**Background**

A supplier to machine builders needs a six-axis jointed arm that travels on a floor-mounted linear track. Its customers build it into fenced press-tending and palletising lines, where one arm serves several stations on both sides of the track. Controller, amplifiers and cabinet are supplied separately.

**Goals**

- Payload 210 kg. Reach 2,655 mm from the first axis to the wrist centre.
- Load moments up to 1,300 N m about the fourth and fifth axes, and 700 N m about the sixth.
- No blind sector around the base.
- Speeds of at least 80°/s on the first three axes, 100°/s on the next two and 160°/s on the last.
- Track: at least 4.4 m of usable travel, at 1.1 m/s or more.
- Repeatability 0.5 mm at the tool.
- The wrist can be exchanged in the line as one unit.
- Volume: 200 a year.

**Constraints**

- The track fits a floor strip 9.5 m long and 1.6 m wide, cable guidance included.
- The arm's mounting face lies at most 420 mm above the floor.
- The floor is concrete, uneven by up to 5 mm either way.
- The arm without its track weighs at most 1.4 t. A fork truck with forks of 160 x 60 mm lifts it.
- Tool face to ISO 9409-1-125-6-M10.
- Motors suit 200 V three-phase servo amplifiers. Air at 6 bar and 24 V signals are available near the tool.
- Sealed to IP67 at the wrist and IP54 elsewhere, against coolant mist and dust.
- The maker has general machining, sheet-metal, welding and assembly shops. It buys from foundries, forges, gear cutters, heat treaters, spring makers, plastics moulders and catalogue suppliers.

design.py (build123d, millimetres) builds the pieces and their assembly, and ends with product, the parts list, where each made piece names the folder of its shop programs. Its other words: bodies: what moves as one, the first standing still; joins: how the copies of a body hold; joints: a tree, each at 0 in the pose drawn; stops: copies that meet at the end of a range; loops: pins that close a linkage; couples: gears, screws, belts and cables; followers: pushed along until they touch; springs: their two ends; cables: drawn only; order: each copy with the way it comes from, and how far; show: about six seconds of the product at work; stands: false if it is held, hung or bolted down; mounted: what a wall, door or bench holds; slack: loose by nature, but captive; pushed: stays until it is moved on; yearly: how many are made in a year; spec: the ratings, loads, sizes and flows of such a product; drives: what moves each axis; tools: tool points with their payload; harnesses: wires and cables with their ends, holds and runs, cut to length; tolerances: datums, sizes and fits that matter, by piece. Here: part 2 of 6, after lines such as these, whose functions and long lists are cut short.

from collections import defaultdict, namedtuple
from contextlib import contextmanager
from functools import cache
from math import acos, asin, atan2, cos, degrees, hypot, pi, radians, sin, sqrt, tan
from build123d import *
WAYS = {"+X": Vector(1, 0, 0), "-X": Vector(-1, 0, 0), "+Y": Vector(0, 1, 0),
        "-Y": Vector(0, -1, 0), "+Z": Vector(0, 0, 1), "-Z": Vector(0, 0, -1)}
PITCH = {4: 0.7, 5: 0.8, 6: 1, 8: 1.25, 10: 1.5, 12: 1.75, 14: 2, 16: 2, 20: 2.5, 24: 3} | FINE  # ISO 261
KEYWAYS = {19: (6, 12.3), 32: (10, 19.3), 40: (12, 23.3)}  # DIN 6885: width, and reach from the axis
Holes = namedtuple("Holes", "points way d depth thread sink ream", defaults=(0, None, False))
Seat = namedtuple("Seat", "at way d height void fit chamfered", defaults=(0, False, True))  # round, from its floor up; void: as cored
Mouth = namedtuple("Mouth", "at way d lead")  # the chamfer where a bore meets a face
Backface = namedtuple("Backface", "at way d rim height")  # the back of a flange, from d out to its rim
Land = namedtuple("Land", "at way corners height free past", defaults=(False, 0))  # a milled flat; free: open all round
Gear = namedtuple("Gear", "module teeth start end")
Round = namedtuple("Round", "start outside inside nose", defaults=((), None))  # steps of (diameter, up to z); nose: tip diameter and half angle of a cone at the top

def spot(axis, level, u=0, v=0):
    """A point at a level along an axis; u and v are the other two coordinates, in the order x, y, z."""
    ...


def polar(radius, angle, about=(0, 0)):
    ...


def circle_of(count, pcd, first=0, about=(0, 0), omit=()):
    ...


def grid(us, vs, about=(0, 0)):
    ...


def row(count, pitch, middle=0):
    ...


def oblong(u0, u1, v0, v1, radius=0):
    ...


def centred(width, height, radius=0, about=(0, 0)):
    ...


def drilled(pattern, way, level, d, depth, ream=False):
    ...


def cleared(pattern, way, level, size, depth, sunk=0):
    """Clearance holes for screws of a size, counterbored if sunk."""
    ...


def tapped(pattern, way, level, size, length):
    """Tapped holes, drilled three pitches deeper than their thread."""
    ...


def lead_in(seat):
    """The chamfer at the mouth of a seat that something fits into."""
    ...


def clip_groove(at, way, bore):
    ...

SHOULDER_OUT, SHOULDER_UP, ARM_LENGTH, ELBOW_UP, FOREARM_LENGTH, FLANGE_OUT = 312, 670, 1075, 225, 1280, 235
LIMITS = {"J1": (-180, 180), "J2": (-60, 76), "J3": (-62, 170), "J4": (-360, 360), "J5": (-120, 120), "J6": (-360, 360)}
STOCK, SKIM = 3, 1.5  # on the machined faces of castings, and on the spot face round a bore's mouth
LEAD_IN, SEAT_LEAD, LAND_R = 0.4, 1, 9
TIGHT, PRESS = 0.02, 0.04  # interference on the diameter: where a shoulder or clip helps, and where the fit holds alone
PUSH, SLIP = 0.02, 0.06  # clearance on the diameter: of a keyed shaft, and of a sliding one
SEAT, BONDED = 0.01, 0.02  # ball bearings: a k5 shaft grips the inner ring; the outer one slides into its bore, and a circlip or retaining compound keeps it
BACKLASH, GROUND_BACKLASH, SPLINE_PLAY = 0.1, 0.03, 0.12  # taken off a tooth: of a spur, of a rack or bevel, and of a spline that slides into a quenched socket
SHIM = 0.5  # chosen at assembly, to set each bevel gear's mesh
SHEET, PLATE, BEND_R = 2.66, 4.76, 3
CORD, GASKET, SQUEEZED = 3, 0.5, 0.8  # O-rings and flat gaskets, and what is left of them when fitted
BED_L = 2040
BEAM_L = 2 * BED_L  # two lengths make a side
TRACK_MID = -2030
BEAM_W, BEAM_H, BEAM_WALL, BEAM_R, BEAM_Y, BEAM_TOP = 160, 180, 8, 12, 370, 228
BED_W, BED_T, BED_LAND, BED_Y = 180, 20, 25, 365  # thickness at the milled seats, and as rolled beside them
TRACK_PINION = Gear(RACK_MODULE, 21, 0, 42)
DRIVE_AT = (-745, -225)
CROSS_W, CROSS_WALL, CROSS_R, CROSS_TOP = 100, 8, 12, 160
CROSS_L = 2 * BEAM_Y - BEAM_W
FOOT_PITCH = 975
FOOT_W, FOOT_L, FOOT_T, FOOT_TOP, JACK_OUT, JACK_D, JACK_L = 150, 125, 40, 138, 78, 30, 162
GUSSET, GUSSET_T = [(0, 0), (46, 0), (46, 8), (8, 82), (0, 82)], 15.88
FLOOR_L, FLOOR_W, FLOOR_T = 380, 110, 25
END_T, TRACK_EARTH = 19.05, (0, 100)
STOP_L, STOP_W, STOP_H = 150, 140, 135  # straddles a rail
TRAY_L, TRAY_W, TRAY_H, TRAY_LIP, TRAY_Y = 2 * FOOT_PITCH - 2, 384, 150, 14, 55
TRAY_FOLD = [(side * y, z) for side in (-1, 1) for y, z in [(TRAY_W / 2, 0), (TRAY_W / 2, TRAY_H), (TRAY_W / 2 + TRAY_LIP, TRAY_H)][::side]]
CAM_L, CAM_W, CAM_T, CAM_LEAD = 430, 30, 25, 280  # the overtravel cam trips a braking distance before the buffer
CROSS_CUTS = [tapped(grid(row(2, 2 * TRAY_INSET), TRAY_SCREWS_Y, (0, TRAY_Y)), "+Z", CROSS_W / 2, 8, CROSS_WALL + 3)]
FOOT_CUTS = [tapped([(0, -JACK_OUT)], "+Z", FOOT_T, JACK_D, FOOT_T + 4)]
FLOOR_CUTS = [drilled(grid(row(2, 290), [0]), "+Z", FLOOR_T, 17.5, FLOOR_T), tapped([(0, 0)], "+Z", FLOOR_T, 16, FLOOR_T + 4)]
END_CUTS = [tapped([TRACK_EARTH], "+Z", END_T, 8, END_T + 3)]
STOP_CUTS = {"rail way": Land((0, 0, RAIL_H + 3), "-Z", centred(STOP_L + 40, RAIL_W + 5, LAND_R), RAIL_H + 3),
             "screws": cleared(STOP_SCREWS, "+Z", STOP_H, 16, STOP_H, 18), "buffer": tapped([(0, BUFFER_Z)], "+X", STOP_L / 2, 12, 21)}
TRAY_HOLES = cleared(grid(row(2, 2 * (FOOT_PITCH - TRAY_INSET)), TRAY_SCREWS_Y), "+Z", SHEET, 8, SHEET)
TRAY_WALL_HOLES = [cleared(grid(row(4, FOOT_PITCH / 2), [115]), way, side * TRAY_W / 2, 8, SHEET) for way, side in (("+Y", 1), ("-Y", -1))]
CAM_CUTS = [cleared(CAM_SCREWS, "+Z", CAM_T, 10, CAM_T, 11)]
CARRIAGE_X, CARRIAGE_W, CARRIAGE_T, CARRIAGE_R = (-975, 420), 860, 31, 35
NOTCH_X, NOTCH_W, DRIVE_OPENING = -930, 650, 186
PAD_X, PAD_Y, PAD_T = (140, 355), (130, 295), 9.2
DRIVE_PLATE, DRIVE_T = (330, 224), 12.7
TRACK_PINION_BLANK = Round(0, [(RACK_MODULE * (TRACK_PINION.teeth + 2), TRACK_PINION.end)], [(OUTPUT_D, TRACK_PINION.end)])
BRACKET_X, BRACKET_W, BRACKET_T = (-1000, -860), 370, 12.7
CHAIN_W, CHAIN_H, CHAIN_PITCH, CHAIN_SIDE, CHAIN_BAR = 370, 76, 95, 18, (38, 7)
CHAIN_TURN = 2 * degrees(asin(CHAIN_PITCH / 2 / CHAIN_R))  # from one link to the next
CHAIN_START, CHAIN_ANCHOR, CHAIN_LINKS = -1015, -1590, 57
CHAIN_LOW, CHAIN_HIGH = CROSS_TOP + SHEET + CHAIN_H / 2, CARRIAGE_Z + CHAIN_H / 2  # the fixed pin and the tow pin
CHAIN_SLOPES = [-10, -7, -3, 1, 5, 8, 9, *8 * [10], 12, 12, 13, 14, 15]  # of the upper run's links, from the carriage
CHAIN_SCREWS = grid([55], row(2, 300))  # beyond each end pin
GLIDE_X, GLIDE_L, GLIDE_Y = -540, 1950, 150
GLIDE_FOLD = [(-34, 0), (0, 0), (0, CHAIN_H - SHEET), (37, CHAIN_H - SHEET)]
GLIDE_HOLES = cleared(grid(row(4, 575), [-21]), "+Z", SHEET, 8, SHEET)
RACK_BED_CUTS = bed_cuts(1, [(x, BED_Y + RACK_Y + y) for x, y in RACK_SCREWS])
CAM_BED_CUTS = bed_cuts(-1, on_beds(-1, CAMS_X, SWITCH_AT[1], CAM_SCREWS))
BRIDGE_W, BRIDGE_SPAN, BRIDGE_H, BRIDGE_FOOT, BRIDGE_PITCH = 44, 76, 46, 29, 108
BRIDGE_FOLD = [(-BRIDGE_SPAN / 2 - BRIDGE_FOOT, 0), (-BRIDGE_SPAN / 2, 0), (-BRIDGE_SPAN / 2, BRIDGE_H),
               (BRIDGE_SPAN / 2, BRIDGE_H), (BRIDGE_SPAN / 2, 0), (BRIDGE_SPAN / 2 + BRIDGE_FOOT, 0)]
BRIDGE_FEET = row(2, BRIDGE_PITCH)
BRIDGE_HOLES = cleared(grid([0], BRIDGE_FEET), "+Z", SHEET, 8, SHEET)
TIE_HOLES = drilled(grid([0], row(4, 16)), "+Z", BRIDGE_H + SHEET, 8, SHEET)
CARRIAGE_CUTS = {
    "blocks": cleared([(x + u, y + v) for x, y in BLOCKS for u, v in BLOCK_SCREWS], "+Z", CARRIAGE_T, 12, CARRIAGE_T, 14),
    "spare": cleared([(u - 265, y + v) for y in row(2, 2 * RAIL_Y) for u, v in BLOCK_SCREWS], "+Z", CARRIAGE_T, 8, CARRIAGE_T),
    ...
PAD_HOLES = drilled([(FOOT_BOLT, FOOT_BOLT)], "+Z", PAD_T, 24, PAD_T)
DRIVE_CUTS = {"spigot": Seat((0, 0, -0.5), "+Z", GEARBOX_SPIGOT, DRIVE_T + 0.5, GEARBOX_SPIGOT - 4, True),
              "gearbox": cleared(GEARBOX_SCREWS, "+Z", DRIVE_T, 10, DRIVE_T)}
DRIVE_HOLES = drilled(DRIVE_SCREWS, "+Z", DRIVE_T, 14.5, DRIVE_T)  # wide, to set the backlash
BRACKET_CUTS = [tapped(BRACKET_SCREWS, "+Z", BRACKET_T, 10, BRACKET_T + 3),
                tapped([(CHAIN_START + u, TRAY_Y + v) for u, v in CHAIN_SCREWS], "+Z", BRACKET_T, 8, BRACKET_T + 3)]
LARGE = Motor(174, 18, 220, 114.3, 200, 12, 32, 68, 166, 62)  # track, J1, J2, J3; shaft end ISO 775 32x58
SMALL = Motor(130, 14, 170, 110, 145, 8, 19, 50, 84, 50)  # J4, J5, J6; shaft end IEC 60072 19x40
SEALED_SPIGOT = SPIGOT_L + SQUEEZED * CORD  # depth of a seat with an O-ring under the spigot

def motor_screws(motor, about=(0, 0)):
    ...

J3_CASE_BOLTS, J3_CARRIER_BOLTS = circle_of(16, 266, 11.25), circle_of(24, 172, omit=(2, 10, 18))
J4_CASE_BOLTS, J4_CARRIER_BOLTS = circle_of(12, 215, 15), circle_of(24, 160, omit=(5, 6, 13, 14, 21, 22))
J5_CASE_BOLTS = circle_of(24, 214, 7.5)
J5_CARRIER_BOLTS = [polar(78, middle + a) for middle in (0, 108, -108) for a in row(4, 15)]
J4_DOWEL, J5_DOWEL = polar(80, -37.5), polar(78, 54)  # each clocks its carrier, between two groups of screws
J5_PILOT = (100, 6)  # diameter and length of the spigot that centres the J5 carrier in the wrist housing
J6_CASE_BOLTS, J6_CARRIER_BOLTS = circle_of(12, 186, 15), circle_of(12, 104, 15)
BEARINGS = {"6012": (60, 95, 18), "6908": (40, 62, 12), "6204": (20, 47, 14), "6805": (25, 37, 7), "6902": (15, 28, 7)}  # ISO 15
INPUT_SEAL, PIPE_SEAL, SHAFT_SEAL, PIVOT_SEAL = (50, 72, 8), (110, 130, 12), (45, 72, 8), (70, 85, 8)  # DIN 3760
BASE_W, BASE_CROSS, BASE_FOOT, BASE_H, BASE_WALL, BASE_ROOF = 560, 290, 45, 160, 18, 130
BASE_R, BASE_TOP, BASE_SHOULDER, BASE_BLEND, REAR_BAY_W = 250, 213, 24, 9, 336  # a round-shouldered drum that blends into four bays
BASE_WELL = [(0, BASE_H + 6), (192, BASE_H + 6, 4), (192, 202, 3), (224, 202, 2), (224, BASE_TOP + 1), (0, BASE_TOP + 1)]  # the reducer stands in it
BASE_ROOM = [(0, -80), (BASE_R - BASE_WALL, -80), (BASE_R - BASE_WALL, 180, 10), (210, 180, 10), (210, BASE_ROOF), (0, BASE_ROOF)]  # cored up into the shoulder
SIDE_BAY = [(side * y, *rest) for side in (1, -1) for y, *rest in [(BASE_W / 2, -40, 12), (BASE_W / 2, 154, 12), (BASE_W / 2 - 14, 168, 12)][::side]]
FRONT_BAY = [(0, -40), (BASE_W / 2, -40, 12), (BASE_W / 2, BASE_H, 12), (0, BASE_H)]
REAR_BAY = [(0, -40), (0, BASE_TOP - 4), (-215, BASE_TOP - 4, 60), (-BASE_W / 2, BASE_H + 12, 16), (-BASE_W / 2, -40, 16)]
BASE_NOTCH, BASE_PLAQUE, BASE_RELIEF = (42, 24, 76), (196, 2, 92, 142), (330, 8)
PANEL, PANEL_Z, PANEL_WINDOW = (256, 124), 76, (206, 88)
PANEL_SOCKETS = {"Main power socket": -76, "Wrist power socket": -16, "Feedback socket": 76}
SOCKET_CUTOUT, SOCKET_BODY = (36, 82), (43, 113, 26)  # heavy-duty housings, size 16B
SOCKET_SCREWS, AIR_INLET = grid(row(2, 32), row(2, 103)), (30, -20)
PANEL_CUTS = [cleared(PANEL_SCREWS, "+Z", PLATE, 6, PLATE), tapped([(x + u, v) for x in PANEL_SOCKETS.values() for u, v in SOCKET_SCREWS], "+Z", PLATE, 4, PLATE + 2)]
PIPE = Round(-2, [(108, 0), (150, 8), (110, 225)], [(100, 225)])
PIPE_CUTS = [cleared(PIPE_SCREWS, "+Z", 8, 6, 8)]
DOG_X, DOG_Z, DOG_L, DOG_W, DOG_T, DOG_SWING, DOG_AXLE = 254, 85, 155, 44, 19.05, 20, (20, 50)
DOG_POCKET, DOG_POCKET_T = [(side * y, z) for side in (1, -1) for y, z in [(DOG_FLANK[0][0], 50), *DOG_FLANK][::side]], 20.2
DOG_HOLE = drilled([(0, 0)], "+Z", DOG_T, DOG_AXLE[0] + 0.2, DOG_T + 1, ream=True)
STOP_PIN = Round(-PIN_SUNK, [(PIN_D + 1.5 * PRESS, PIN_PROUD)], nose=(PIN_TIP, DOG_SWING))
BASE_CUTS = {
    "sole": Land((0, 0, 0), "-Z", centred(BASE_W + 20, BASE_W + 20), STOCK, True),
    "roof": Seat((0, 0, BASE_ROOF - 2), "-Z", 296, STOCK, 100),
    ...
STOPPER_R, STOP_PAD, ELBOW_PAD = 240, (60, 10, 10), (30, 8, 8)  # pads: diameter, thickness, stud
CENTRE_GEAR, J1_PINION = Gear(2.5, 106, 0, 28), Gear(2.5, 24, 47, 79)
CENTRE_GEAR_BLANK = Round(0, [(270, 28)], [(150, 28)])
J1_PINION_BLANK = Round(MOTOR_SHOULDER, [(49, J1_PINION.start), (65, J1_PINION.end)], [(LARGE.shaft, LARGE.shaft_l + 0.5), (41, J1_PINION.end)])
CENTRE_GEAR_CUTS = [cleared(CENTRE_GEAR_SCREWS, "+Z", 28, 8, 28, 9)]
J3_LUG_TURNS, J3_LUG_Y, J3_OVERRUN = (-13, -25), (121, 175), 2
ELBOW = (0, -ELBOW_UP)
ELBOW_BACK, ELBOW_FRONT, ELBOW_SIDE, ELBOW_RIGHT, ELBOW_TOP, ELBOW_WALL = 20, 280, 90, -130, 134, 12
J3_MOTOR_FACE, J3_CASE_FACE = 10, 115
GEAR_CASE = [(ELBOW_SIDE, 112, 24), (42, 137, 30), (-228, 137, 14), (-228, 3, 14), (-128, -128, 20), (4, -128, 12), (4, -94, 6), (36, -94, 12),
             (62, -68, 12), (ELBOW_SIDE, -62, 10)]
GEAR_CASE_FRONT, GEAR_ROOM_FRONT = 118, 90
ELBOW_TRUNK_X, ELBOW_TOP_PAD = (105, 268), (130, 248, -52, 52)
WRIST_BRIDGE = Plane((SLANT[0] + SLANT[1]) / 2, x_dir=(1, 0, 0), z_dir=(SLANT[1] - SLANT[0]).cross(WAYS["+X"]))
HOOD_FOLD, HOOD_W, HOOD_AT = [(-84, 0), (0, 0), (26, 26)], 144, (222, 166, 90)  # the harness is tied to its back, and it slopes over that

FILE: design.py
HOOD_RIB, HOOD_RIB_T, HOOD_SCREWS, HOOD_TIE = [(80, 20), (130, 56, 20), (168, 62, 8), (168, 86, 8), (80, 86)], 17, grid([122, 158], [74]), (214, 38)
HOOD_HOLES, HOOD_TIE_HOLES = (cleared([(HOOD_AT[1] - y, z - HOOD_AT[2]) for y, z in places], "-Z", 0, 6, SHEET) for places in (HOOD_SCREWS, grid([0], row(2, 40), HOOD_TIE)))
RETRACTOR_SCREWS = grid([150, 230], row(2, 70))
USER_SOCKETS = {"user air": ((-88, -208), 22), "user signals": ((-48, -252), 25)}  # place and thread, in the front wall
ELBOW_COVER_AT, ELBOW_COVER, ELBOW_WINDOW = (189, -236), (130, 148), (116, 108)  # in the right wall; the sockets are wired through it
ELBOW_COVER_SCREWS = grid(row(2, 100), row(2, 128), ELBOW_COVER_AT)
J3_STOP_R, J3_STOP_Y, J3_STOP_SPANS, J3_PAD_AT = (174, 204), 160, (30, -30), (189, 141)  # the blocks' radii, height and angles; their pads' radius and y
J3_STOP_TURNS = [(lug - 90 - limit + side * (J3_OVERRUN + degrees(ELBOW_PAD[1] / J3_PAD_AT[0]))) % 360 for limit, lug, side in zip(LIMITS["J3"], J3_LUG_TURNS, (1, -1))]
WRIST_MODULE = 2  # gears, shafts and bearings
WHEELS = {"J4": Gear(WRIST_MODULE, 76, 68, 84), "J5": Gear(WRIST_MODULE, 60, 46, 62), "J6": Gear(WRIST_MODULE, 44, 24, 40)}
PINIONS = {"J4": Gear(WRIST_MODULE, 36, 67, 85), "J5": Gear(WRIST_MODULE, 28, 45, 63), "J6": Gear(WRIST_MODULE, 33, 23, 41)}
PINION_BORE_L = 41
# The three motors stand to the right of the forearm's axis, clear of the harness; J4's reaches its wheel through an idler
IDLER, IDLER_FACE, IDLER_SHANK, IDLER_PLAY = PINIONS["J4"]._replace(teeth=32), GEAR_ROOM_FRONT + SKIM, (12, 17), 0.3
MOTOR_TURNS, SOCKET_TURNS = {"J4": 157, "J5": 226, "J6": 112}, {"J4": 180, "J5": 180, "J6": 270}
WRIST_MOTORS = {j: polar(WRIST_MODULE * ((WHEELS[j].teeth + PINIONS[j].teeth) / 2 + IDLER.teeth * (j == "J4")), MOTOR_TURNS[j]) for j in WHEELS}
IDLER_AT = polar(WRIST_MODULE * (WHEELS["J4"].teeth + IDLER.teeth) / 2, MOTOR_TURNS["J4"])
PINION_BLANKS = {j: Round(0, [(35, g.start), (g.module * (g.teeth + 2), g.end)], [(SMALL.shaft, PINION_BORE_L), (26, g.end)][:1 + (g.end > PINION_BORE_L)])
                 for j, g in PINIONS.items()}
Spline = namedtuple("Spline", "module teeth")  # involute, centred on its flanks
Shaft = namedtuple("Shaft", "d wall spline start rear front end")  # rear and front: the shoulders behind its two splines
SHAFTS = {"J4": Shaft(45, 5, Spline(1.25, 34), 84, 112.3, 899.3, 930), "J5": Shaft(32, 6, Spline(1, 30), 48, 80.3, 1139.7, 1176),
          "J6": Shaft(15, 0, Spline(0.8, 17), 13.3, 40, 1137, 1161)}
SPLINE_BORES = {j: round(s.spline.module * (s.spline.teeth - 1.2), 1) for j, s in SHAFTS.items()}
HOB, RELIEF_R = 42, 3.2  # each spline has a relief for the hob before its shoulder; on the long shafts this has round corners
TAIL_HOLE = tapped([(0, 0)], "-Z", SHAFTS["J6"].start, 6, 16)
# Two sealed needle bearings keep the J6 shaft from whirling. Each is pressed into a reamed seat, behind a wider way drilled from its end of the J5 tube
NEEDLE, STEADY_DEPTH = (15, 21, 16), 195
STEADY_WAYS, STEADY_SEATS = ([drilled([(0, 0)], way, level, *size) for way, level in (("-Z", SHAFTS["J5"].start), ("+Z", SHAFTS["J5"].end))]
                             for size in ((NEEDLE[1] + 0.5, STEADY_DEPTH - NEEDLE[2] - 3), (NEEDLE[1] - TIGHT, STEADY_DEPTH, True)))
# Two lip seals run on the ground J4 tube, and keep the grease of the gear room and of the J4 reducer out of the forearm and the wiring
REAR_SEAL_X, FRONT_SEAL_X, SEAL_SEAT, SEAL_BACK, SEAL_CORE = 123, 882, SHAFT_SEAL[2] + SEAT_LEAD, 5, SHAFT_SEAL[1] - 2 * STOCK  # floors of the seats; depth, wall behind, cored hole
WHEEL_BLANKS = {"J4": Round(68, [(156, 84), (68, 92), (60 + SEAT, 112)], [(62 + BONDED, 80), (54, 82), (SPLINE_BORES["J4"], 112)]),
                "J5": Round(46, [(124, 62), (46, 68), (40 + SEAT, 80)], [(SPLINE_BORES["J5"], 80)]),
                "J6": Round(13, [(25 + SEAT, 20), (28, 24), (92, 40)], [(SPLINE_BORES["J6"], 40)])}
MOTOR_FACE, PLATE_FRONT = -10, ELBOW_BACK - SQUEEZED * GASKET
IDLER_BLANK = Round(IDLER.start, [(WRIST_MODULE * (IDLER.teeth + 2), IDLER.end), (32, IDLER_FACE - IDLER_PLAY)], [(NEEDLE[1] - TIGHT, IDLER_FACE - IDLER_PLAY)])
IDLER_PIN = Round(IDLER.start - 12, [(26, IDLER.start - IDLER_PLAY), (NEEDLE[0], IDLER_FACE), (IDLER_SHANK[0] + PRESS, IDLER_FACE + IDLER_SHANK[1])])
PLATE_SCREWS, PLATE_DOWELS = [(-95, 108), (42, 110), (78, 54), (78, -50), (-26, -118), (-140, -80), (-217, 34), (-217, 104)], [(-170, -30), (72, 92)]
GEAR_ROOM = [(162, (0, 0)), (IDLER_BLANK.outside[0][0] + 10, IDLER_AT), *((PINION_BLANKS[j].outside[-1][0] + 12, at) for j, at in WRIST_MOTORS.items())]  # diameter and place of its rounds
MOTOR_PLATE_CUTS = {"bearing": Seat((13, 0, 0), "+X", 37 + BONDED, PLATE_FRONT - 13, 0, True), "relief": Seat((10.5, 0, 0), "+X", 32, 2.5), "screw head": Seat((4, 0, 0), "+X", 14, 6.5),
                    "dowels": drilled(PLATE_DOWELS, "+X", PLATE_FRONT, 10, 14, ream=True),
                    "screws": cleared(PLATE_SCREWS, "-X", MOTOR_FACE, 8, ELBOW_BACK - MOTOR_FACE, 12),
                    **{name: tapped([at], "-X", MOTOR_FACE, 10, 12)._replace(depth=ELBOW_BACK - MOTOR_FACE + 1) for name, at in (("inlet", (26, -56)), ("outlet", (66, -18)))}}
for j, at in WRIST_MOTORS.items():
    way_in = PINIONS[j].module * (PINIONS[j].teeth + 2) + 2
    MOTOR_PLATE_CUTS |= {j + " way": Seat((ELBOW_BACK + 0.5, *at), "-X", way_in, ELBOW_BACK - MOTOR_FACE + 0.5),
                         j + " spigot": Seat((MOTOR_FACE + SEALED_SPIGOT, *at), "-X", SMALL.spigot, SEALED_SPIGOT, way_in, True),
                         j: tapped(motor_screws(SMALL, at), "-X", MOTOR_FACE, 8, 13.5)}
FOREARM_FLANGE, FOREARM_END, FOREARM_BORE = 303, 920, 104
FOREARM = [(FOREARM_BORE / 2, ELBOW_FRONT - STOCK), (127, ELBOW_FRONT - STOCK), (127, FOREARM_FLANGE + STOCK, 5), (86, FOREARM_FLANGE + STOCK, 12), (73, 335, 30), (73, 362, 4), (68, 368, 4),
           (68, 815, 4), (75, 822, 4), (75, 862, 25), (102, 893, 6), (119, 893, 5), (119, FOREARM_END + STOCK), (86, FOREARM_END + STOCK), (86, 900, 10),
           (79, FRONT_SEAL_X + SEAL_SEAT + 2, 6), (SEAL_CORE / 2, FRONT_SEAL_X + SEAL_SEAT + 2), (SEAL_CORE / 2, FRONT_SEAL_X - SEAL_BACK), (62, FRONT_SEAL_X - SEAL_BACK, 7), (FOREARM_BORE / 2, 835, 20)]
FOREARM_BOLTS = circle_of(12, 218, 15)
FOREARM_DOWELS = circle_of(2, 218)
FOREARM_BOSSES, FOREARM_BOSS_TOP = (470, 720), 73
FOREARM_CUTS = {
    "rear": Seat((ELBOW_FRONT, 0, 0), "-X", 264, STOCK, FOREARM_BORE),
    "dowels": drilled(FOREARM_DOWELS, "-X", ELBOW_FRONT, 10, 14, ream=True),
    "bolt face": Backface((FOREARM_FLANGE, 0, 0), "+X", 190, 254, STOCK),
    "bolts": cleared(FOREARM_BOLTS, "+X", FOREARM_FLANGE, 12, FOREARM_FLANGE - ELBOW_FRONT),
    "front": Seat((FOREARM_END, 0, 0), "+X", 248, STOCK, 172),
    "spigot": Seat((FOREARM_END - 10, 0, 0), "+X", 190, 10, 172, True),
    "seal face": Seat((FRONT_SEAL_X + SEAL_SEAT, 0, 0), "+X", 86, 2, SEAL_CORE),
    "seal": Seat((FRONT_SEAL_X, 0, 0), "+X", SHAFT_SEAL[1], SEAL_SEAT, SEAL_CORE, True),
    "case": tapped(J4_CASE_BOLTS, "+X", FOREARM_END, 8, 30),
    "bosses": tapped(grid(FOREARM_BOSSES, [0]), "+Z", FOREARM_BOSS_TOP, 8, 7)}
ELBOW_CUTS = {
    "back": Land((ELBOW_BACK, 0, 0), "-X", GEAR_CASE, STOCK, past=1),
    "bearing face": Seat((GEAR_ROOM_FRONT + SKIM, 0, 0), "-X", 108, SKIM, 84),
    "bearing": Seat((110, 0, 0), "-X", 95 + BONDED, 20 - SKIM, 84, True),
    "seal face": Seat((REAR_SEAL_X - SEAL_SEAT, 0, 0), "-X", 86, 4, SEAL_CORE),
    "seal": Seat((REAR_SEAL_X, 0, 0), "-X", SHAFT_SEAL[1], SEAL_SEAT, SEAL_CORE, True),
    "idler face": Seat((IDLER_FACE, *IDLER_AT), "-X", 36, SKIM),
    "idler": drilled([IDLER_AT], "-X", IDLER_FACE, IDLER_SHANK[0], IDLER_SHANK[1] + 1, ream=True),
    "plate dowels": drilled(PLATE_DOWELS, "-X", ELBOW_BACK, 10, 14, ream=True),
    "plate": tapped(PLATE_SCREWS, "-X", ELBOW_BACK, 8, 18),
    "front": Seat((ELBOW_FRONT, 0, 0), "+X", 266, STOCK, FOREARM_BORE),
    "forearm": tapped(FOREARM_BOLTS, "+X", ELBOW_FRONT, 12, 28),
    "dowels": drilled(FOREARM_DOWELS, "+X", ELBOW_FRONT, 10, 14, ream=True),
    **{name: tapped([at], "+X", ELBOW_TRUNK_X[1], size, ELBOW_WALL + 4) for name, (at, size) in USER_SOCKETS.items()},
    "cover": tapped(ELBOW_COVER_SCREWS, "-Y", ELBOW_RIGHT, 6, ELBOW_WALL + 2),
    "accessories": tapped(grid([220, 242], [-195, -278]), "+Y", 55, 8, ELBOW_WALL + 3),
    "J3 face": Seat(spot("Y", J3_CASE_FACE, *ELBOW), "+Y", 314, STOCK, 234),
    "J3 seat": Seat(spot("Y", J3_CASE_FACE - 42, *ELBOW), "+Y", 240, 42, 66, True),
    "J3 seal": Seat(spot("Y", J3_CASE_FACE - 56, *ELBOW), "+Y", INPUT_SEAL[1], 14, 66, True),
    "J3 case": tapped([(u, v - ELBOW_UP) for u, v in J3_CASE_BOLTS], "+Y", J3_CASE_FACE, 12, 28),
    "knock-outs": drilled([polar(139, a, ELBOW) for a in row(7, 22.5, 180)], "+Y", J3_CASE_FACE + STOCK, 9, 54),  # for the reducer
    "J3 pad": Land(spot("Y", J3_MOTOR_FACE, *ELBOW), "-Y", oblong(-160, 102, -160, 96, 31.5), STOCK),
    "J3 spigot": Seat(spot("Y", J3_MOTOR_FACE + 7, *ELBOW), "-Y", LARGE.spigot, 7, 66, True),
    "J3 motor": tapped(motor_screws(LARGE, ELBOW), "-Y", J3_MOTOR_FACE, 12, 26),
    "J3 outlet": tapped([polar(104, 180, ELBOW)], "-Y", J3_MOTOR_FACE, 10, 12)._replace(depth=J3_CASE_FACE - J3_MOTOR_FACE - 41),
    "motor bridge": Holes([tuple(WRIST_BRIDGE.from_local_coords((0, y, 0))) for y in BRIDGE_FEET], tuple(WRIST_BRIDGE.z_dir), 8, 19, 15),
    "hood": tapped(HOOD_SCREWS, "+X", HOOD_AT[0], 6, HOOD_RIB_T + 2),
    "retractor": tapped(RETRACTOR_SCREWS, "+Z", ELBOW_TOP, 10, 20)}
for name, turn, side in zip(("lower stop", "upper stop"), J3_STOP_TURNS, (-1, 1)):
    ELBOW_CUTS[name] = Holes([spot("Y", J3_PAD_AT[1], *polar(J3_PAD_AT[0], turn, ELBOW))], spot("Y", 0, *polar(1, turn + 90 * side)), 8, 21, 17)

# ---------------------------------------------------------------- wrist: origin at its centre, J5 along y

WRIST_BACK, WRIST_FLANGE_T, WRIST_FLANGE_R = -285, 20, 95
NECK_ROWS = [(-270, 63, 63), (-235, 61, 60), (-195, 54, 48), (-150, 50, 45), (-90, 49, 45), (-10, 48, 45)]  # x, half width, half height
NECK_BORE, BARREL_BORE, J5_FACE, J5_BOLT_FACE, BARREL_END = 70, 94, -50, -26, 64
SPOT_FACE, BARREL_ROOF = (22, 2), 36  # diameter and depth under the J5 carrier's washers; where the gear room ends
BARREL = [(0, J5_FACE - STOCK), (95, J5_FACE - STOCK), (95, J5_BOLT_FACE + SPOT_FACE[1], 3), (60, J5_BOLT_FACE + SPOT_FACE[1], 6), (56, 10, 30),
          (56, BARREL_END + STOCK, 8), (0, BARREL_END + STOCK)]
FLANGE_WEB, FLANGE_WEB_Y = [polar(92, 135), (-195, 0), polar(92, -135)], (J5_FACE + 4, J5_BOLT_FACE + SPOT_FACE[1])  # the J5 flange runs out into the neck
PINION_BEARINGS = (50, 110)  # the J5 pinion overhangs them, so they stand well apart
PINION_CLIP = PINION_BEARINGS[1] + BEARINGS["6908"][2]
WRIST_CUTS = {
    "bearings": Seat((-PINION_BEARINGS[0], 0, 0), "-X", 62, PINION_CLIP + 7 - PINION_BEARINGS[0], 56, True, chamfered=False),  # its lead-in is the cored cone that it starts in
    "circlip": clip_groove((-PINION_CLIP, 0, 0), "-X", 62),
    "outlet": tapped([(0, 20)], "-Z", -56, 10, 13),  # for the wrist's grease
    "back": Seat((WRIST_BACK, 0, 0), "-X", 180, 5, NECK_BORE, True),
    "J4 dowel": drilled([J4_DOWEL], "-X", WRIST_BACK, 10, WRIST_FLANGE_T + STOCK + 1, ream=True),
    "bolt face": Backface((WRIST_BACK + WRIST_FLANGE_T, 0, 0), "+X", 136, 2 * WRIST_FLANGE_R, STOCK),
    "J4": cleared(J4_CARRIER_BOLTS, "+X", WRIST_BACK + WRIST_FLANGE_T, 10, WRIST_FLANGE_T),
    "side": Seat((0, J5_FACE, 0), "-Y", 198, STOCK, BARREL_BORE),
    "pilot": Seat((0, J5_FACE + J5_PILOT[1] + 1, 0), "-Y", J5_PILOT[0], J5_PILOT[1] + 1, BARREL_BORE, True),
    "sleeve": Seat((0, BARREL_END + STOCK + 1, 0), "-Y", 60, BARREL_END + STOCK + 1 - BARREL_ROOF, 54, True, chamfered=False),  # bored in line with the pilot
    "J5 dowel": drilled([(J5_DOWEL[0], -J5_DOWEL[1])], "-Y", J5_FACE, 10, 14, ream=True),
    "barrel end": Seat((0, BARREL_END, 0), "+Y", 120, STOCK, 54),
    "sleeve mouth": Mouth((0, BARREL_END, 0), "+Y", 60, SEAT_LEAD),
    "J5": cleared(J5_CARRIER_BOLTS, "+Y", J5_BOLT_FACE + SPOT_FACE[1], 10, J5_BOLT_FACE + SPOT_FACE[1] - J5_FACE)._replace(sink=SPOT_FACE)}
Bevel = namedtuple("Bevel", "module teeth mate face")
MITRE, BEVEL_PINION, BEVEL_WHEEL = Bevel(2.5, 16, 16, 8), Bevel(2.5, 16, 32, 11), Bevel(2.5, 32, 16, 11)
MITRE_BACK, BEVEL_BACK, MITRE_SEAT, BEVEL_SEAT, NEEDLE_AT, CROSS_BEARINGS = 27, 38, (15, 12), (24, 20), 46, (52, 82)  # seats: diameter, and across their flats
# The J5 pinion carries J6's input shaft inside it. Both end in spline sockets, so the wrist comes off the forearm as one unit
PINION_SOCKET, INPUT_BEARING = (100, 140), 86
PINION_SPACER = Round(PINION_BEARINGS[0] + BEARINGS["6908"][2], [(46, PINION_BEARINGS[1])], [(40.2, PINION_BEARINGS[1])])  # takes the thrust to the rear bearing
INPUT_GROOVE = clip_groove((0, 0, INPUT_BEARING + BEARINGS["6902"][2]), "+Z", 28)
INPUT_SPLINE = (93, 118)  # shoulder and end
INPUT_SHAFT = Round(16, [(15, 80), (18, INPUT_BEARING - SHIM), (15 + SEAT, INPUT_SPLINE[1])])
SPLINE_SLEEVE = Round(INPUT_SPLINE[0], [(19, 137)], [(SPLINE_BORES["J6"], 137)])
SHIMS = {15: 19, 24: 35, 40: 46}  # bore and outside
WRIST_SPUR = Gear(2, 46, 106, 124)
LAY_X = WRIST_SPUR.module * WRIST_SPUR.teeth
SPUR_PILOT = (20, 112)  # diameter and end: a spur is centred on this, and is tight across its flats
WRIST_SPUR_BLANK = Round(106, [(96, 124)], [SPUR_PILOT, (11.5, 124)])
SPUR_SOCKET = (MITRE_SEAT[0] + 0.3, MITRE_SEAT[1] - TIGHT)
CROSS_SHAFT = Round(16, [(MITRE_SEAT[0], MITRE_BACK + SHIM), (20 + SEAT, 66), (25, CROSS_BEARINGS[1]), (20 + SEAT, SPUR_PILOT[1]), (MITRE_SEAT[0], 123.7)])
CROSS_HOLE = tapped([(0, 0)], "+Z", CROSS_SHAFT.outside[-1][1], 6, 16)
CROSS_FLATS = [(CROSS_SHAFT.start, MITRE_BACK + SHIM), (SPUR_PILOT[1], WRIST_SPUR.end)]
CLIP_Y = CROSS_BEARINGS[1] + BEARINGS["6204"][2]  # the circlips take the mitre gears' thrust
PIVOT_Y, PIVOT_BOSS = 82, (106, 69)  # the head's second bearing stands on a collar of the sleeve, on which the pivot's lip seal runs; diameter and face of the seal's boss
SLEEVE, SLEEVE_GROOVE = Round(BARREL_ROOF + 2, [(60 + 2 * PRESS, BARREL_END), (PIVOT_SEAL[0], PIVOT_Y), (60 + SEAT, 102)], [(44.5, 52), (47 + BONDED, 102)]), clip_groove((0, 0, CLIP_Y), "+Z", 47)
RING_Y, RING_R = (-110, -64), 114
CASE_Y, CASE_R, CASE_ROOM_R, CASE_FLOOR, LID_T = (75, 134), 65, 51, 102, 9.53
CASE_ROOM = oblong(-CASE_ROOM_R, LAY_X + CASE_ROOM_R, -CASE_ROOM_R, CASE_ROOM_R, CASE_ROOM_R - 4)
HEAD_PLATE = [(-108, -58, 20), (-52, -101, 40), (60, -101, 40), (128, -62, 15), (128, 62, 15), (60, 101, 40), (-52, 101, 40), (-108, 58, 20)]
HEAD_WEB = [(70, -84), (135, -56), (135, 56), (70, 84)]
HEAD_PLATE_X, MITRE_HOUSING_R = (129, 150), 31
LID_SCREWS = [*(polar(60, a) for a in (135, 225)), *(polar(60, a, (LAY_X, 0)) for a in (45, -45)), *grid([LAY_X / 2], [-58, 58])]
LID_CUTS = [cleared(LID_SCREWS, "+Z", LID_T, 5, LID_T, 4), tapped([(0, 0), (LAY_X, 0)], "+Z", LID_T, 10, LID_T + 3), tapped([(-5, 38)], "+Z", LID_T, 10, LID_T + 3)]
CAP = Round(0, [(228, 9), (196, 16), (150, 22)], [(184, 5), (130, 14)])
CAP_CUTS = [cleared(J5_CASE_BOLTS, "+Z", 9, 6, 9), tapped([(0, 0)], "+Z", 22, 10, 11)]
HEAD_CUTS = {
    "front": Land((HEAD_PLATE_X[1], 10, 0), "+X", centred(290, 220), STOCK, True),
    "spigot": Seat((HEAD_PLATE_X[1] - 7, 0, 0), "+X", 150, 7, 48, True),
    "J6": tapped(J6_CASE_BOLTS, "+X", HEAD_PLATE_X[1], 8, 14),
    "ring face": Seat((0, RING_Y[0], 0), "-Y", 236, STOCK, 194),
    "ring": Seat((0, RING_Y[1] + 1, 0), "-Y", 200, 47, 194, True),
    "J5": tapped(J5_CASE_BOLTS, "-Y", RING_Y[0], 6, 16),
    "lid face": Land((LAY_X / 2, CASE_Y[1], 0), "+Y", centred(LAY_X + 2 * CASE_R + 10, 2 * CASE_R + 10), STOCK, True),
    "pivot face": Seat((0, CASE_FLOOR - SKIM, 0), "+Y", 100, SKIM + 1, PIVOT_SEAL[1] - 2 * STOCK),
    "pivot": Seat((0, PIVOT_Y - 0.5, 0), "+Y", 95 + BONDED, CASE_FLOOR - SKIM - PIVOT_Y + 0.5, PIVOT_SEAL[1] - 2 * STOCK, True),
    "seal": Seat((0, PIVOT_Y - 0.5 - SEAL_SEAT, 0), "+Y", PIVOT_SEAL[1], SEAL_SEAT, PIVOT_SEAL[1] - 2 * STOCK, True),
    "lay way": Seat((LAY_X, 30, 0), "+Y", 44.5, CASE_FLOOR - 30, 0),
    "lay face": Seat((LAY_X, CASE_FLOOR - SKIM, 0), "+Y", 56, SKIM, 44),
    "lay": Seat((LAY_X, 52, 0), "+Y", 47 + BONDED, CASE_FLOOR - SKIM - 52, 44.5, True),
    "circlip": clip_groove((LAY_X, CLIP_Y, 0), "+Y", 47),
    "lid": tapped(LID_SCREWS, "+Y", CASE_Y[1], 5, 13)}
TOOL_BOLTS, TOOL_DOWEL = circle_of(6, 125), circle_of(1, 125, 90)  # ISO 9409-1-125-6-M10
TOOL_PILOT, TOOL_PILOT_L = 80, 8
TOOL_FLANGE = Round(-24, [(160, 0)], [(136, -21), (40, -TOOL_PILOT_L), (TOOL_PILOT, 0)])
CENTRING_RING = Round(0.5 - TOOL_PILOT_L, [(TOOL_PILOT - PUSH, 0), (TOOL_PILOT + PRESS, TOOL_PILOT_L)], [(60, TOOL_PILOT_L)])
TOOL_FLANGE_CUTS = [cleared(J6_CARRIER_BOLTS, "+Z", 0, 10, 21, 11), tapped(TOOL_BOLTS, "+Z", 0, 10, 14), drilled(TOOL_DOWEL, "+Z", 0, 10, 10, ream=True)]
TOOL_PLATE_W, TOOL_PLATE_T = 195, 25
TOOL_PLATE_CUTS = [cleared(TOOL_BOLTS, "+Z", TOOL_PLATE_T, 10, TOOL_PLATE_T, 11), drilled(TOOL_DOWEL, "+Z", TOOL_PLATE_T, 10, TOOL_PLATE_T + 1, ream=True),
                   Seat((0, 0, TOOL_PILOT_L), "-Z", TOOL_PILOT, TOOL_PILOT_L, 0, True)]

# ---------------------------------------------------------------- dress pack

SADDLE, SADDLE_T = [(125, -55, 10), (250, -80, 10), (410, -80, 10), (410, 80, 10), (250, 80, 10), (125, 55, 10)], 7.94
SADDLE_SCREWS = grid([275, 330, 385], row(2, 138))
SADDLE_CUTS = [cleared(RETRACTOR_SCREWS, "+Z", SADDLE_T, 10, SADDLE_T), tapped(SADDLE_SCREWS, "+Z", SADDLE_T, 8, SADDLE_T + 3)]
RETRACTOR_X, RETRACTOR_Z, RETRACTOR_R, RETRACTOR_TAIL = (-300, 455), 208, 56, 44
CONDUIT_D, WEAR_RING = 70, (88, 40)
CONDUIT = [(600, -4, 204, -4), (820, -18, 178, -2), (1020, -32, 188, 6), (1195, -42, 208, 4), (1345, -44, 200, -12)]  # x, y, z, rise; wear rings at the last four
RETRACTOR_HOLES = cleared(SADDLE_SCREWS, "+Z", ELBOW_TOP + SADDLE_T + 8 - RETRACTOR_Z, 8, 8)
POST_TURN, POST_D, POST_L, CLAMP_AT = 108, 30, 126, 122
POST_FRAME = Pos(102, 0, -12) * Rot(0, 127, 0)
COLLAR_HOLES = [cleared([(-111, -12.5)], "+Y", 16, 8, 15, 4), tapped([(-111, -12.5)], "+Y", -1.5, 8, 14.5)]
CLAMP_HOLES = [cleared([(37, -16)], "-X", -14, 8, 13, 1), tapped([(37, -16)], "-X", 1.5, 8, 12.5)]

# The clamp's web runs from its block on the post, round the swivel boss, to the cradle that the conduit holder lies in
CLAMP_WEB = [(196, -104), (232, -108, 12), (258, -122, 6), (300, -100), (325, -50), (300, -22, 6), (272, -34, 12), (232, -14, 6), (212, -46, 12), (196, -56)]
CLAMP_WEB_T, CLAMP_BOSS, CLAMP_BOSS_AT = 36, (20, 46, 60), (250, -68)  # the boss's bore, diameter and length
HOLDER_FRAME, HOLDER_L, HOLDER_R, HOLDER_LUGS = Pos(287, 0, -140) * Rot(0, 28, 0), 112, 40, (34, 64, 100)
CRADLE, CRADLE_ARC = oblong(HOLDER_R, HOLDER_R + 12, 26, HOLDER_L - 2, 4), 156


# ================================================================ features

CUT = Mode.SUBTRACT


def plane_at(axis, level):
    """The sketch plane across an axis, with the coordinates that spot() takes."""
    return {"X": Plane.YZ.offset(level), "Y": Plane.XZ.offset(-level), "Z": Plane.XY.offset(level)}[axis[-1]]


def outline(corners):
    """A face through corners (u, v) or (u, v, radius)."""
    points, edges, turns = [Vector(*c[:2]) for c in corners], [], []
    for k, (corner, here) in enumerate(zip(corners, points)):
        if len(corner) < 3:
            turns.append((here, None, here))
            continue
        back, on = (points[k - 1] - here).normalized(), (points[(k + 1) % len(points)] - here).normalized()
        half = acos(back.dot(on)) / 2
        leg, rise = corner[2] / tan(half), corner[2] / sin(half) - corner[2]
        turns.append((here + back * leg, here + (back + on).normalized() * rise, here + on * leg))
    for (first, crown, last), (following, _, _) in zip(turns, turns[1:] + turns[:1]):
        if crown is not None:
            edges.append(Edge.make_three_point_arc(first, crown, last))
        if (following - last).length > 1e-6:
            edges.append(Edge.make_line(last, following))
    return Face(Wire(edges))


def pad(corners, axis, start, end, mode=Mode.ADD, edge=0, place=Location()):
    """Extrudes an outline along an axis; edge rounds both of its ends."""
    with BuildPart() as feature:
        extrude(plane_at(axis, start) * outline(corners), end - start, dir=WAYS["+" + axis])
        if edge:
            ends = feature.faces().sort_by(getattr(Axis, axis))
            fillet(ends[0].edges() + ends[-1].edges(), edge)
    add(place * feature.part, mode=mode)


def turned(profile, axis="Z", about=(0, 0), mode=Mode.ADD, arc=360, place=Location()):
    """Revolves a profile of (radius, level) or (radius, level, fillet) about an axis."""
    with BuildPart() as feature:
        revolve(Plane.XZ * outline(profile), Axis.Z, arc)
    add(place * Plane(spot(axis, 0, *about), z_dir=WAYS["+" + axis]).location * feature.part, mode=mode)


def peg(d, axis, start, end, about=(0, 0), mode=Mode.ADD):
    """Extrudes a circle along an axis."""
    extrude(plane_at(axis, start) * Pos(*about) * Face(Wire.make_circle(d / 2)), end - start, dir=WAYS["+" + axis], mode=mode)


def stepped(start, steps, side, lead=LEAD_IN):
    """The (radius, z) points of a stepped outside (side 1) or bore (side -1), its standing edges chamfered."""
    points, z = [], start
    for k, (d, end) in enumerate(steps):
        r = d / 2
        before = k == 0 or side * (d - steps[k - 1][0]) > 4 * lead
        after = k == len(steps) - 1 or side * (d - steps[k + 1][0]) > 4 * lead
        points += [(r - side * lead, z), (r, z + lead)] if before else [(r, z)]
        points += [(r, end - lead), (r - side * lead, end)] if after else [(r, end)]
        z = end
    return points


def contours(shape, lead=LEAD_IN):
    """Outside and bore of a round piece, both with z rising; a bore that ends early is blind."""
    outside, end = stepped(shape.start, shape.outside, 1, lead), shape.outside[-1][1]
    if shape.nose:
        r, tip, slope = shape.outside[-1][0] / 2, shape.nose[0] / 2, tan(radians(shape.nose[1]))
        outside[-2:] = [(r, end - (r - tip) / slope), (tip + lead * slope, end - lead), (tip + lead * slope - lead, end)]
    if not shape.inside:
        return outside, [(0, shape.start), (0, end)]
    bore, (d, floor) = stepped(shape.start, shape.inside, -1, lead), shape.inside[-1]
    return outside, bore if floor == end else bore[:-2] + [(d / 2, floor), (0, floor), (0, end)]


def round_body(shape, lead=LEAD_IN):
    outside, bore = contours(shape, lead)
    turned(outside + bore[::-1])


def listed(cuts):
    return list(cuts.values()) if isinstance(cuts, dict) else cuts if isinstance(cuts, list) else [cuts]


def outward(way):
    return WAYS[way] if isinstance(way, str) else Vector(way)


def hole_profile(holes):
    r = holes.d / 2
    mouth = [(holes.sink[0] / 2, 1), (holes.sink[0] / 2, -holes.sink[1]), (r, -holes.sink[1])] if holes.sink else [(r, 1)]
    if holes.thread:
        core = r - PITCH[holes.d] / 2
        return [(0, 1), *mouth, (r, -holes.thread), (core, -holes.thread), (core, -holes.depth), (0, -holes.depth - 0.6 * core)]
    if holes.ream:
        mouth, r = [*mouth, (r, -holes.depth), (r - 0.25, -holes.depth)], r - 0.25
    return [(0, 1), *mouth, (r, -holes.depth - 0.5), (0, -holes.depth - 0.5 - 0.6 * r)]


def round_profile(cut):
    r = cut.d / 2
    if isinstance(cut, Backface):
        return oblong(r, cut.rim / 2 + 1, 0, cut.height + 0.5)
    if isinstance(cut, Mouth):
        return [(r - 0.5, -cut.lead - 0.5), (r + cut.lead + 0.5, 0.5), (r - 0.5, 0.5)]
    if isinstance(cut, Seat) and lead_in(cut):
        return [(0, 0), (r, 0), (r, cut.height - lead_in(cut)), (r + lead_in(cut) + 0.5, cut.height + 0.5), (0, cut.height + 0.5)]
    return oblong(0, r, 0, cut.height + 0.5 * isinstance(cut, Seat))


def machine(cuts):
    """Cuts seats, chamfers, grooves, faces and hole patterns."""
    tools = []
    for cut in listed(cuts):
        way = outward(cut.way)
        if isinstance(cut, Holes):
            drill = Solid.revolve(Plane.XZ * outline(hole_profile(cut)), 360, Axis.Z)
            tools += [Plane(p, z_dir=way).location * drill for p in cut.points]
        elif not isinstance(cut, Land):
            tools.append(Plane(cut.at, z_dir=way).location * Solid.revolve(Plane.XZ * outline(round_profile(cut)), 360, Axis.Z))
        else:
            flat = Face(outline(cut.corners).outer_wire().offset_2d(cut.past)) if cut.past else outline(cut.corners)
            tools.append(Solid.extrude(Pos(cut.at) * (plane_at(cut.way, 0) * flat), way * (cut.height + 0.5)))
    if tools:
        add(tools, mode=CUT)


def gap_flank(module, teeth, backlash=BACKLASH, heights=(-1.25, -0.95, -0.5, 0, 0.5, 1)):
    """(radius, angle from the middle of a gap) up one involute flank, 20 degrees pressure angle."""
    r, pressure = module * teeth / 2, radians(20)

    def angle(at):
        roll = acos(min(1, r * cos(pressure) / at))
        return (pi * module / 2 + backlash) / (2 * r) - tan(pressure) + pressure + tan(roll) - roll
    fillet_widths = {-1.25: 0.3, -0.95: 0.55}
    return [(at, min(angle(at), fillet_widths.get(k, 2) * module / at)) for k in heights for at in [r + k * module]]


def gear_body(blank, gear):
    """A spur gear with a tooth on +x, and the hubs and bore of its blank."""
    flank, step = gap_flank(gear.module, gear.teeth), 360 / gear.teeth
    rise, fall = ([polar(r, side * (step / 2 - degrees(a))) for r, a in flank] for side in (-1, 1))
    tooth = [Edge.make_spline(rise), Edge.make_three_point_arc(rise[-1], (flank[-1][0], 0), fall[-1]), Edge.make_spline(fall[::-1]),
             Edge.make_line(fall[0], polar(flank[0][0], step / 2 + degrees(flank[0][1])))]
    rim = Wire([edge.rotate(Axis.Z, k * step) for k in range(gear.teeth) for edge in tooth])
    web = 2 * flank[0][0] - 4
    with BuildPart() as hub:
        outside, bore = contours(blank)
        turned([(min(r, web / 2), z) for r, z in outside if r < flank[-1][0] - 0.01] + bore[::-1])
    extrude(Pos(0, 0, gear.start) * Face(rim, [Wire.make_circle(web / 2)]), gear.end - gear.start, dir=(0, 0, 1))
    add(hub.part)


def spline_relief(spline, shoulder, tip, corner=0):
    """The relief's diameter, and the ends of its floor: by the shoulder, and by the teeth. A socket's lead-in seats in the round corner."""
    neck, way = round(spline.module * (spline.teeth - 2.5) - 0.2, 1), 1 if tip > shoulder else -1
    seat = corner and corner * (sqrt(2) - 1) + (spline.module * (spline.teeth - 1.2) - neck) / 2 + LEAD_IN
    return neck, shoulder + way * seat, shoulder + way * (seat + round(sqrt(HOB * 2.25 * spline.module)))


def cut_spline(spline, shoulder, tip, corner=0):
    """Cuts the relief and the gaps of a spline, with a tooth on +x."""
    neck, back, begin = spline_relief(spline, shoulder, tip, corner)
    turned(oblong(neck / 2, neck + 10, min(back, begin) - corner, max(back, begin) + corner, corner), mode=CUT)
    flank = gap_flank(*spline, SPLINE_PLAY, (-1.25, -0.95, -0.6, 0.2, 1.1))
    a, b = ([polar(r, side * degrees(turn)) for r, turn in flank] for side in (1, -1))
    corners = [*a[2::-1], *b[:3]]
    gap = Face(Wire([*(Edge.make_line(p, q) for p, q in zip(corners, corners[1:])), Edge.make_three_point_arc(*b[2:]), Edge.make_line(b[-1], a[-1]), Edge.make_three_point_arc(*a[:1:-1])]))
    groove = Solid.extrude(gap, (0, 0, tip - begin))
    add([Pos(0, 0, begin) * Rot(0, 0, 360 * (k + 0.5) / spline.teeth) * groove for k in range(spline.teeth)], mode=CUT)


def socket_flanks(spline):
    """Three points on each flank of a spline's socket, in turn round it."""
    flank = gap_flank(*spline, 0, (-0.7, 0.2, 1.1))
    return [[polar(r, 360 * (k + 0.5) / spline.teeth + side * degrees(turn)) for r, turn in flank[::side]] for k in range(spline.teeth) for side in (-1, 1)]


def spline_bore(spline, start, end):
    flanks = socket_flanks(spline)
    rim = Wire([edge for a, b in zip(flanks, flanks[1:] + flanks[:1]) for edge in (Edge.make_three_point_arc(*a), Edge.make_line(a[-1], b[0]))])
    extrude(Pos(0, 0, start) * Face(rim), end - start, dir=(0, 0, 1), mode=CUT)


def bevel_body(gear, dish, hub):
    """A straight bevel gear with its apex at the origin and a tooth on +x; hub: the profile behind its teeth."""
    cone = atan2(gear.teeth, gear.mate)
    reach, virtual = gear.module * gear.teeth / 2 / sin(cone), gear.teeth / cos(cone)
    flank = [(r - gear.module * virtual / 2, degrees(a) / cos(cone)) for r, a in gap_flank(gear.module, virtual, GROUND_BACKLASH)]
    toe, sunk = 1 - gear.face / reach, -1.6 * gear.module
    course = [(h, 360 * (k + 0.5) / gear.teeth + side * a) for k in range(gear.teeth) for side in (-1, 1) for h, a in flank[::side]]

    def on_back_cone(h, size=1):
        return size * (reach * sin(cone) + h * cos(cone)), size * (reach * cos(cone) - h * sin(cone))

    def section(size, plain):
        return Wire.make_polygon([(*polar(r, a), z) for h, a in course for r, z in [on_back_cone(sunk if plain else h, size)]])
    (r0, z0), (r1, z1) = on_back_cone(sunk, toe), on_back_cone(sunk)
    add(Solid.make_loft([section(toe, True), section(toe, False), section(1, False), section(1, True)], ruled=True))
    turned([(0, z1), (min(r1 - 1, hub[0][0]), z1), *hub])
    if dish:
        peg(2 * r0 - 1, "Z", z0 - 1, dish, mode=CUT)


def flatted(d, flats, start, end, mode=Mode.ADD):
    """A round with two flats across y."""
    x, y = sqrt(d * d - flats * flats) / 2, flats / 2
    rim = Wire([Edge.make_three_point_arc((x, -y), (d / 2, 0), (x, y)), Edge.make_line((x, y), (-x, y)),
                Edge.make_three_point_arc((-x, y), (-d / 2, 0), (-x, -y)), Edge.make_line((-x, -y), (x, -y))])
    extrude(Pos(0, 0, start) * Face(rim), end - start, dir=(0, 0, 1), mode=mode)


def cut_flats(d, flats, start, end):
    for side in (1, -1):
        pad(oblong(-d, d, side * flats / 2, side * d), "Z", start, end, CUT)


def keyway(bore, start, end):
    width, reach = KEYWAYS[bore]
    pad(oblong(0, reach, -width / 2, width / 2), "Z", start, end, CUT)


def key(shaft, start, end):
    width, reach = KEYWAYS[shaft]
    pad(oblong(0, reach - 0.3, 0.01 - width / 2, width / 2 - 0.01), "Z", start, end)


def folded(path, length):
    """Sheet bent along x. The path (y, z) is its right-hand face."""
    points, near, far = [Vector(*p) for p in path], [], []
    ways = [(b - a).normalized() for a, b in zip(points, points[1:])]
    for k, here in enumerate(points):
        a, b = ways[max(k - 1, 0)], ways[min(k, len(ways) - 1)]
        turn = round(a.cross(b).Z)
        across = here + (Vector(-a.Y, a.X) + Vector(-b.Y, b.X)) * SHEET / (1 + a.dot(b))
        near.append((here.X, here.Y, BEND_R + SHEET * (turn > 0))[:2 + abs(turn)])
        far.append((across.X, across.Y, BEND_R + SHEET * (turn < 0))[:2 + abs(turn)])
    pad(near + far[::-1], "X", -length / 2, length / 2)


def box_tube(width, height, wall, radius, axis, length, about=(0, 0)):
    pad(centred(width, height, radius, about), axis, -length / 2, length / 2)
    pad(centred(width - 2 * wall, height - 2 * wall, radius - wall, about), axis, -length / 2, length / 2, CUT)


# ================================================================ made pieces: track and carriage

@cache
def make_beam():
    with BuildPart() as beam:
        box_tube(BEAM_W, BEAM_H, BEAM_WALL, BEAM_R, "X", BEAM_L)
    return beam.part


def rail_bed(cuts):
    with BuildPart() as bed:
        pad(centred(BED_L, BED_W), "Z", 0, BED_LAND)
        machine(cuts)
    return bed.part


@cache
def make_rack_bed():
    return rail_bed(RACK_BED_CUTS)


@cache
def make_cam_bed():
    return rail_bed(CAM_BED_CUTS)


@cache
def make_cross_member():
    with BuildPart() as member:
        box_tube(CROSS_W, CROSS_W, CROSS_WALL, CROSS_R, "Y", CROSS_L)
        machine(CROSS_CUTS)
    return member.part


@cache
def make_end_plate():
    outer, inner, top = BEAM_Y + BED_W / 2, BEAM_Y - BED_W / 2, BEAM_TOP + 12
    half = [(outer, BEAM_TOP - BEAM_H - 10, 10), (outer, top, 10), (inner, top, 10), (inner, CROSS_TOP, 20)]  # notched for the supply cables
    with BuildPart() as plate:
        pad(half + [(-y, z, r) for y, z, r in half[::-1]], "Z", 0, END_T)
        machine(END_CUTS)
    return plate.part


@cache
def make_foot():
    with BuildPart() as foot:
        pad(oblong(-FOOT_W / 2, FOOT_W / 2, -FOOT_L, 0), "Z", 0, FOOT_T)
        machine(FOOT_CUTS)
    return foot.part


@cache
def make_gusset():
    with BuildPart() as gusset:
        pad(GUSSET, "Z", 0, GUSSET_T)
    return gusset.part


@cache
def make_floor_plate():
    with BuildPart() as plate:
        pad(centred(FLOOR_L, FLOOR_W), "Z", 0, FLOOR_T)
        machine(FLOOR_CUTS)
    return plate.part


@cache
def make_stop_block():
    with BuildPart() as block:
        pad(centred(STOP_L, STOP_W), "Z", 0, STOP_H)
        machine(STOP_CUTS)
    return block.part


@cache
def make_limit_cam():
    with BuildPart() as cam:
        pad(centred(CAM_L, CAM_W), "Z", 0, CAM_T)
        machine(CAM_CUTS)
    return cam.part


def chain_pins(headings):
    """(x, z) of the chain's pins, from the fixed end over the bend to the carriage."""
    pins = [(CHAIN_ANCHOR, CHAIN_LOW)]
    for heading in headings:
        pins.append(polar(CHAIN_PITCH, 180 - heading, pins[-1]))
    return pins


@cache
def chain_headings(travel=0):
    """How far each link is turned up from the tray: the chain lies, rolls round its bend, and sags to the carriage."""
    def shape(lying, sag):
        slopes = [CHAIN_SLOPES[min(k, len(CHAIN_SLOPES) - 1)] + sag * (k + 2) for k in range(CHAIN_LINKS)]
        return [min(max(0, (k - lying) * CHAIN_TURN), 180 + slope) for k, slope in enumerate(slopes[::-1])]

    def miss(lying, sag):
        return Vector(chain_pins(shape(lying, sag))[-1]) - Vector(CHAIN_START + travel, CHAIN_HIGH)
    lying, sag, nudge = CHAIN_LINKS / 3 - travel / (2 * CHAIN_PITCH), 0, 0.001
    while (off := miss(lying, sag)).length > nudge:  # Newton's method
        a, b = miss(lying + nudge, sag) - off, miss(lying, sag + nudge) - off
        lying, sag = lying - nudge * off.cross(b).Z / a.cross(b).Z, sag - nudge * a.cross(off).Z / a.cross(b).Z
    return shape(lying, sag)


def chain_bends(travel=0):
    """The angle at the first pin of each link."""
    headings = chain_headings(travel)
    return [b - a for a, b in zip([0, *headings], headings)]


def anchor_screws():
    """Where the chain's fixed end and the glide bars are bolted down, each from the middle of its tray; the holes that stay empty drain it."""
    bars = [((GLIDE_X + x - TRACK_MID) % (2 * FOOT_PITCH) - FOOT_PITCH, side * (GLIDE_Y + y)) for x, y, _ in GLIDE_HOLES.points for side in (1, -1)]
    return [(CHAIN_ANCHOR + u - TRACK_MID - FOOT_PITCH, v) for u, v in CHAIN_SCREWS] + bars


@cache
def make_tray():
    with BuildPart() as tray:
        folded(TRAY_FOLD, TRAY_L)
        machine([TRAY_HOLES, *TRAY_WALL_HOLES, cleared(anchor_screws(), "+Z", SHEET, 8, SHEET)])
    return tray.part


@cache
def make_glide_bar():
    with BuildPart() as bar:
        folded(GLIDE_FOLD, GLIDE_L)
        machine(GLIDE_HOLES)
    return bar.part


@cache
def make_carriage():
    (x0, x1), y, notch = CARRIAGE_X, CARRIAGE_W / 2, NOTCH_W / 2
    with BuildPart() as plate:
        pad([(x0, -y, CARRIAGE_R), (x1, -y, CARRIAGE_R), (x1, y, CARRIAGE_R), (x0, y, CARRIAGE_R), (x0, notch, 20),
             (NOTCH_X, notch, 20), (NOTCH_X, -notch, 20), (x0, -notch, 20)], "Z", 0, CARRIAGE_T)
        peg(DRIVE_OPENING, "Z", 0, CARRIAGE_T, DRIVE_AT, CUT)
        machine(CARRIAGE_CUTS)
    return plate.part


@cache
def make_base_pad():
    with BuildPart() as plate:
        pad(oblong(*PAD_X, *PAD_Y, 5), "Z", 0, PAD_T)
        machine(PAD_HOLES)
    return plate.part


@cache
def make_drive_plate():
    with BuildPart() as plate:
        pad(centred(*DRIVE_PLATE, 25), "Z", 0, DRIVE_T)
        machine(DRIVE_HOLES)
        machine(DRIVE_CUTS)
    return plate.part


@cache
def make_tow_bracket():
    with BuildPart() as plate:
        pad(oblong(*BRACKET_X, TRAY_Y - BRACKET_W / 2, TRAY_Y + BRACKET_W / 2, 10), "Z", 0, BRACKET_T)
        machine(BRACKET_CUTS)
    return plate.part


def keyed_pinion(blank, gear):
    with BuildPart() as pinion:
        gear_body(blank, gear)
        keyway(blank.inside[0][0], blank.start, gear.end)
    return pinion.part


@cache
def make_track_pinion():
    return keyed_pinion(TRACK_PINION_BLANK, TRACK_PINION)


@cache
def make_harness_bridge():
    with BuildPart() as bridge:
        folded(BRIDGE_FOLD, BRIDGE_W)
        machine([BRIDGE_HOLES, TIE_HOLES])
    return bridge.part


# ================================================================ made pieces: base and turret

def cross_shape(reach, half, outer, inner):
    quarter = [(reach, -half, outer), (reach, half, outer), (half, half, inner)]
    return [(x * c - y * s, x * s + y * c, r) for c, s in ((1, 0), (0, 1), (-1, 0), (0, -1)) for x, y, r in quarter]


@cache
def base_casting():
    reach, half = BASE_W / 2, BASE_CROSS / 2
    with BuildPart() as base:
        turned([(0, -70), (BASE_R, -70), (BASE_R, BASE_TOP, BASE_SHOULDER), (0, BASE_TOP)], place=Rot(0, 0, 180))
        pad(SIDE_BAY, "X", -half, half, edge=8)
        pad(FRONT_BAY, "Y", -half, half, edge=8)
        drum = max((f for f in base.faces().filter_by(GeomType.CYLINDER)), key=lambda f: f.area)
        fillet([edge for wire in drum.inner_wires() for edge in wire.edges()], BASE_BLEND)
        pad(REAR_BAY, "Y", *row(2, REAR_BAY_W), edge=12)
        pad(centred(BASE_W - 2, BASE_W - 2, 20), "Z", -20, BASE_FOOT, edge=5)
        turned(BASE_WELL, mode=CUT)
        pad(cross_shape(reach - BASE_WALL, half - BASE_WALL, 12, 80), "Z", -80, BASE_ROOF, CUT, edge=8)
        pad(oblong(BASE_WALL - reach, 0, *row(2, REAR_BAY_W - 2 * BASE_WALL), 12), "Z", -80, BASE_ROOF, CUT, edge=8)
        turned(BASE_ROOM, mode=CUT)
        for side in (1, -1):
            pad(oblong(-BASE_PLAQUE[0] / 2, BASE_PLAQUE[0] / 2, *BASE_PLAQUE[2:], 4), "Y", *sorted((side * (reach - 5), side * (reach + BASE_PLAQUE[1]))))
            pad(centred(BASE_NOTCH[0] + 28, BASE_NOTCH[1] + 4, 8, (0, side * (reach - BASE_NOTCH[1]))), "Z", -20, BASE_NOTCH[2] + 14)
        peg(290, "Z", BASE_ROOF - 2 - STOCK, BASE_ROOF + 5)
        pad(oblong(DOG_X - 24, reach - 8, -70, 70, 8), "Z", 56, BASE_H - 12)
        pad(DOG_POCKET, "X", *row(2, DOG_POCKET_T, DOG_X), CUT)
        peg(100, "Z", 0, BASE_H + 10, mode=CUT)
        for side in (1, -1):
            pad(centred(BASE_NOTCH[0], 2 * BASE_NOTCH[1], 5, (0, side * reach)), "Z", -30, BASE_NOTCH[2], CUT)
        for axis in "XY":
            pad(centred(BASE_RELIEF[0], 2 * BASE_RELIEF[1] + 40, 7, (0, -20)), axis, -BASE_W, BASE_W, CUT)
        pad(centred(*PANEL_WINDOW, 8, (0, PANEL_Z)), "X", -reach - 1, -reach + 30, CUT)
        pad(centred(2 * BASE_W, 2 * BASE_W), "Z", -80, -STOCK, CUT)
    return base.part


def machined(casting, cuts):
    with BuildPart() as piece:
        add(casting)
        machine(cuts)
    return piece.part


@cache
def make_base():
    return machined(base_casting(), BASE_CUTS)


@cache
def make_connector_panel():
    with BuildPart() as panel:
        pad(centred(*PANEL, 6), "Z", 0, PLATE)
        for u in PANEL_SOCKETS.values():
            pad(centred(*SOCKET_CUTOUT, 3, (u, 0)), "Z", 0, PLATE, CUT)
        peg(22.5, "Z", 0, PLATE, AIR_INLET, CUT)
        machine(PANEL_CUTS)
    return panel.part


def turned_piece(shape, cuts=None, lead=LEAD_IN):
    with BuildPart() as piece:
        round_body(shape, lead)
        machine(cuts or [])
    return piece.part


@cache
def make_cable_pipe():
    return turned_piece(PIPE, PIPE_CUTS)


@cache
def make_stop_pin():
    return turned_piece(STOP_PIN, lead=SEAT_LEAD)


@cache
def make_stop_dog():
    with BuildPart() as dog:
        pad(centred(DOG_W, DOG_L + DOG_W, DOG_W / 2 - 1, (0, DOG_L / 2)), "Z", 0, DOG_T)
        machine(DOG_HOLE)
    return dog.part


@cache
def make_centre_gear():
    with BuildPart() as gear:
        gear_body(CENTRE_GEAR_BLANK, CENTRE_GEAR)
        machine(CENTRE_GEAR_CUTS)
    return gear.part


@cache
def make_j1_pinion():
    return keyed_pinion(J1_PINION_BLANK, J1_PINION)
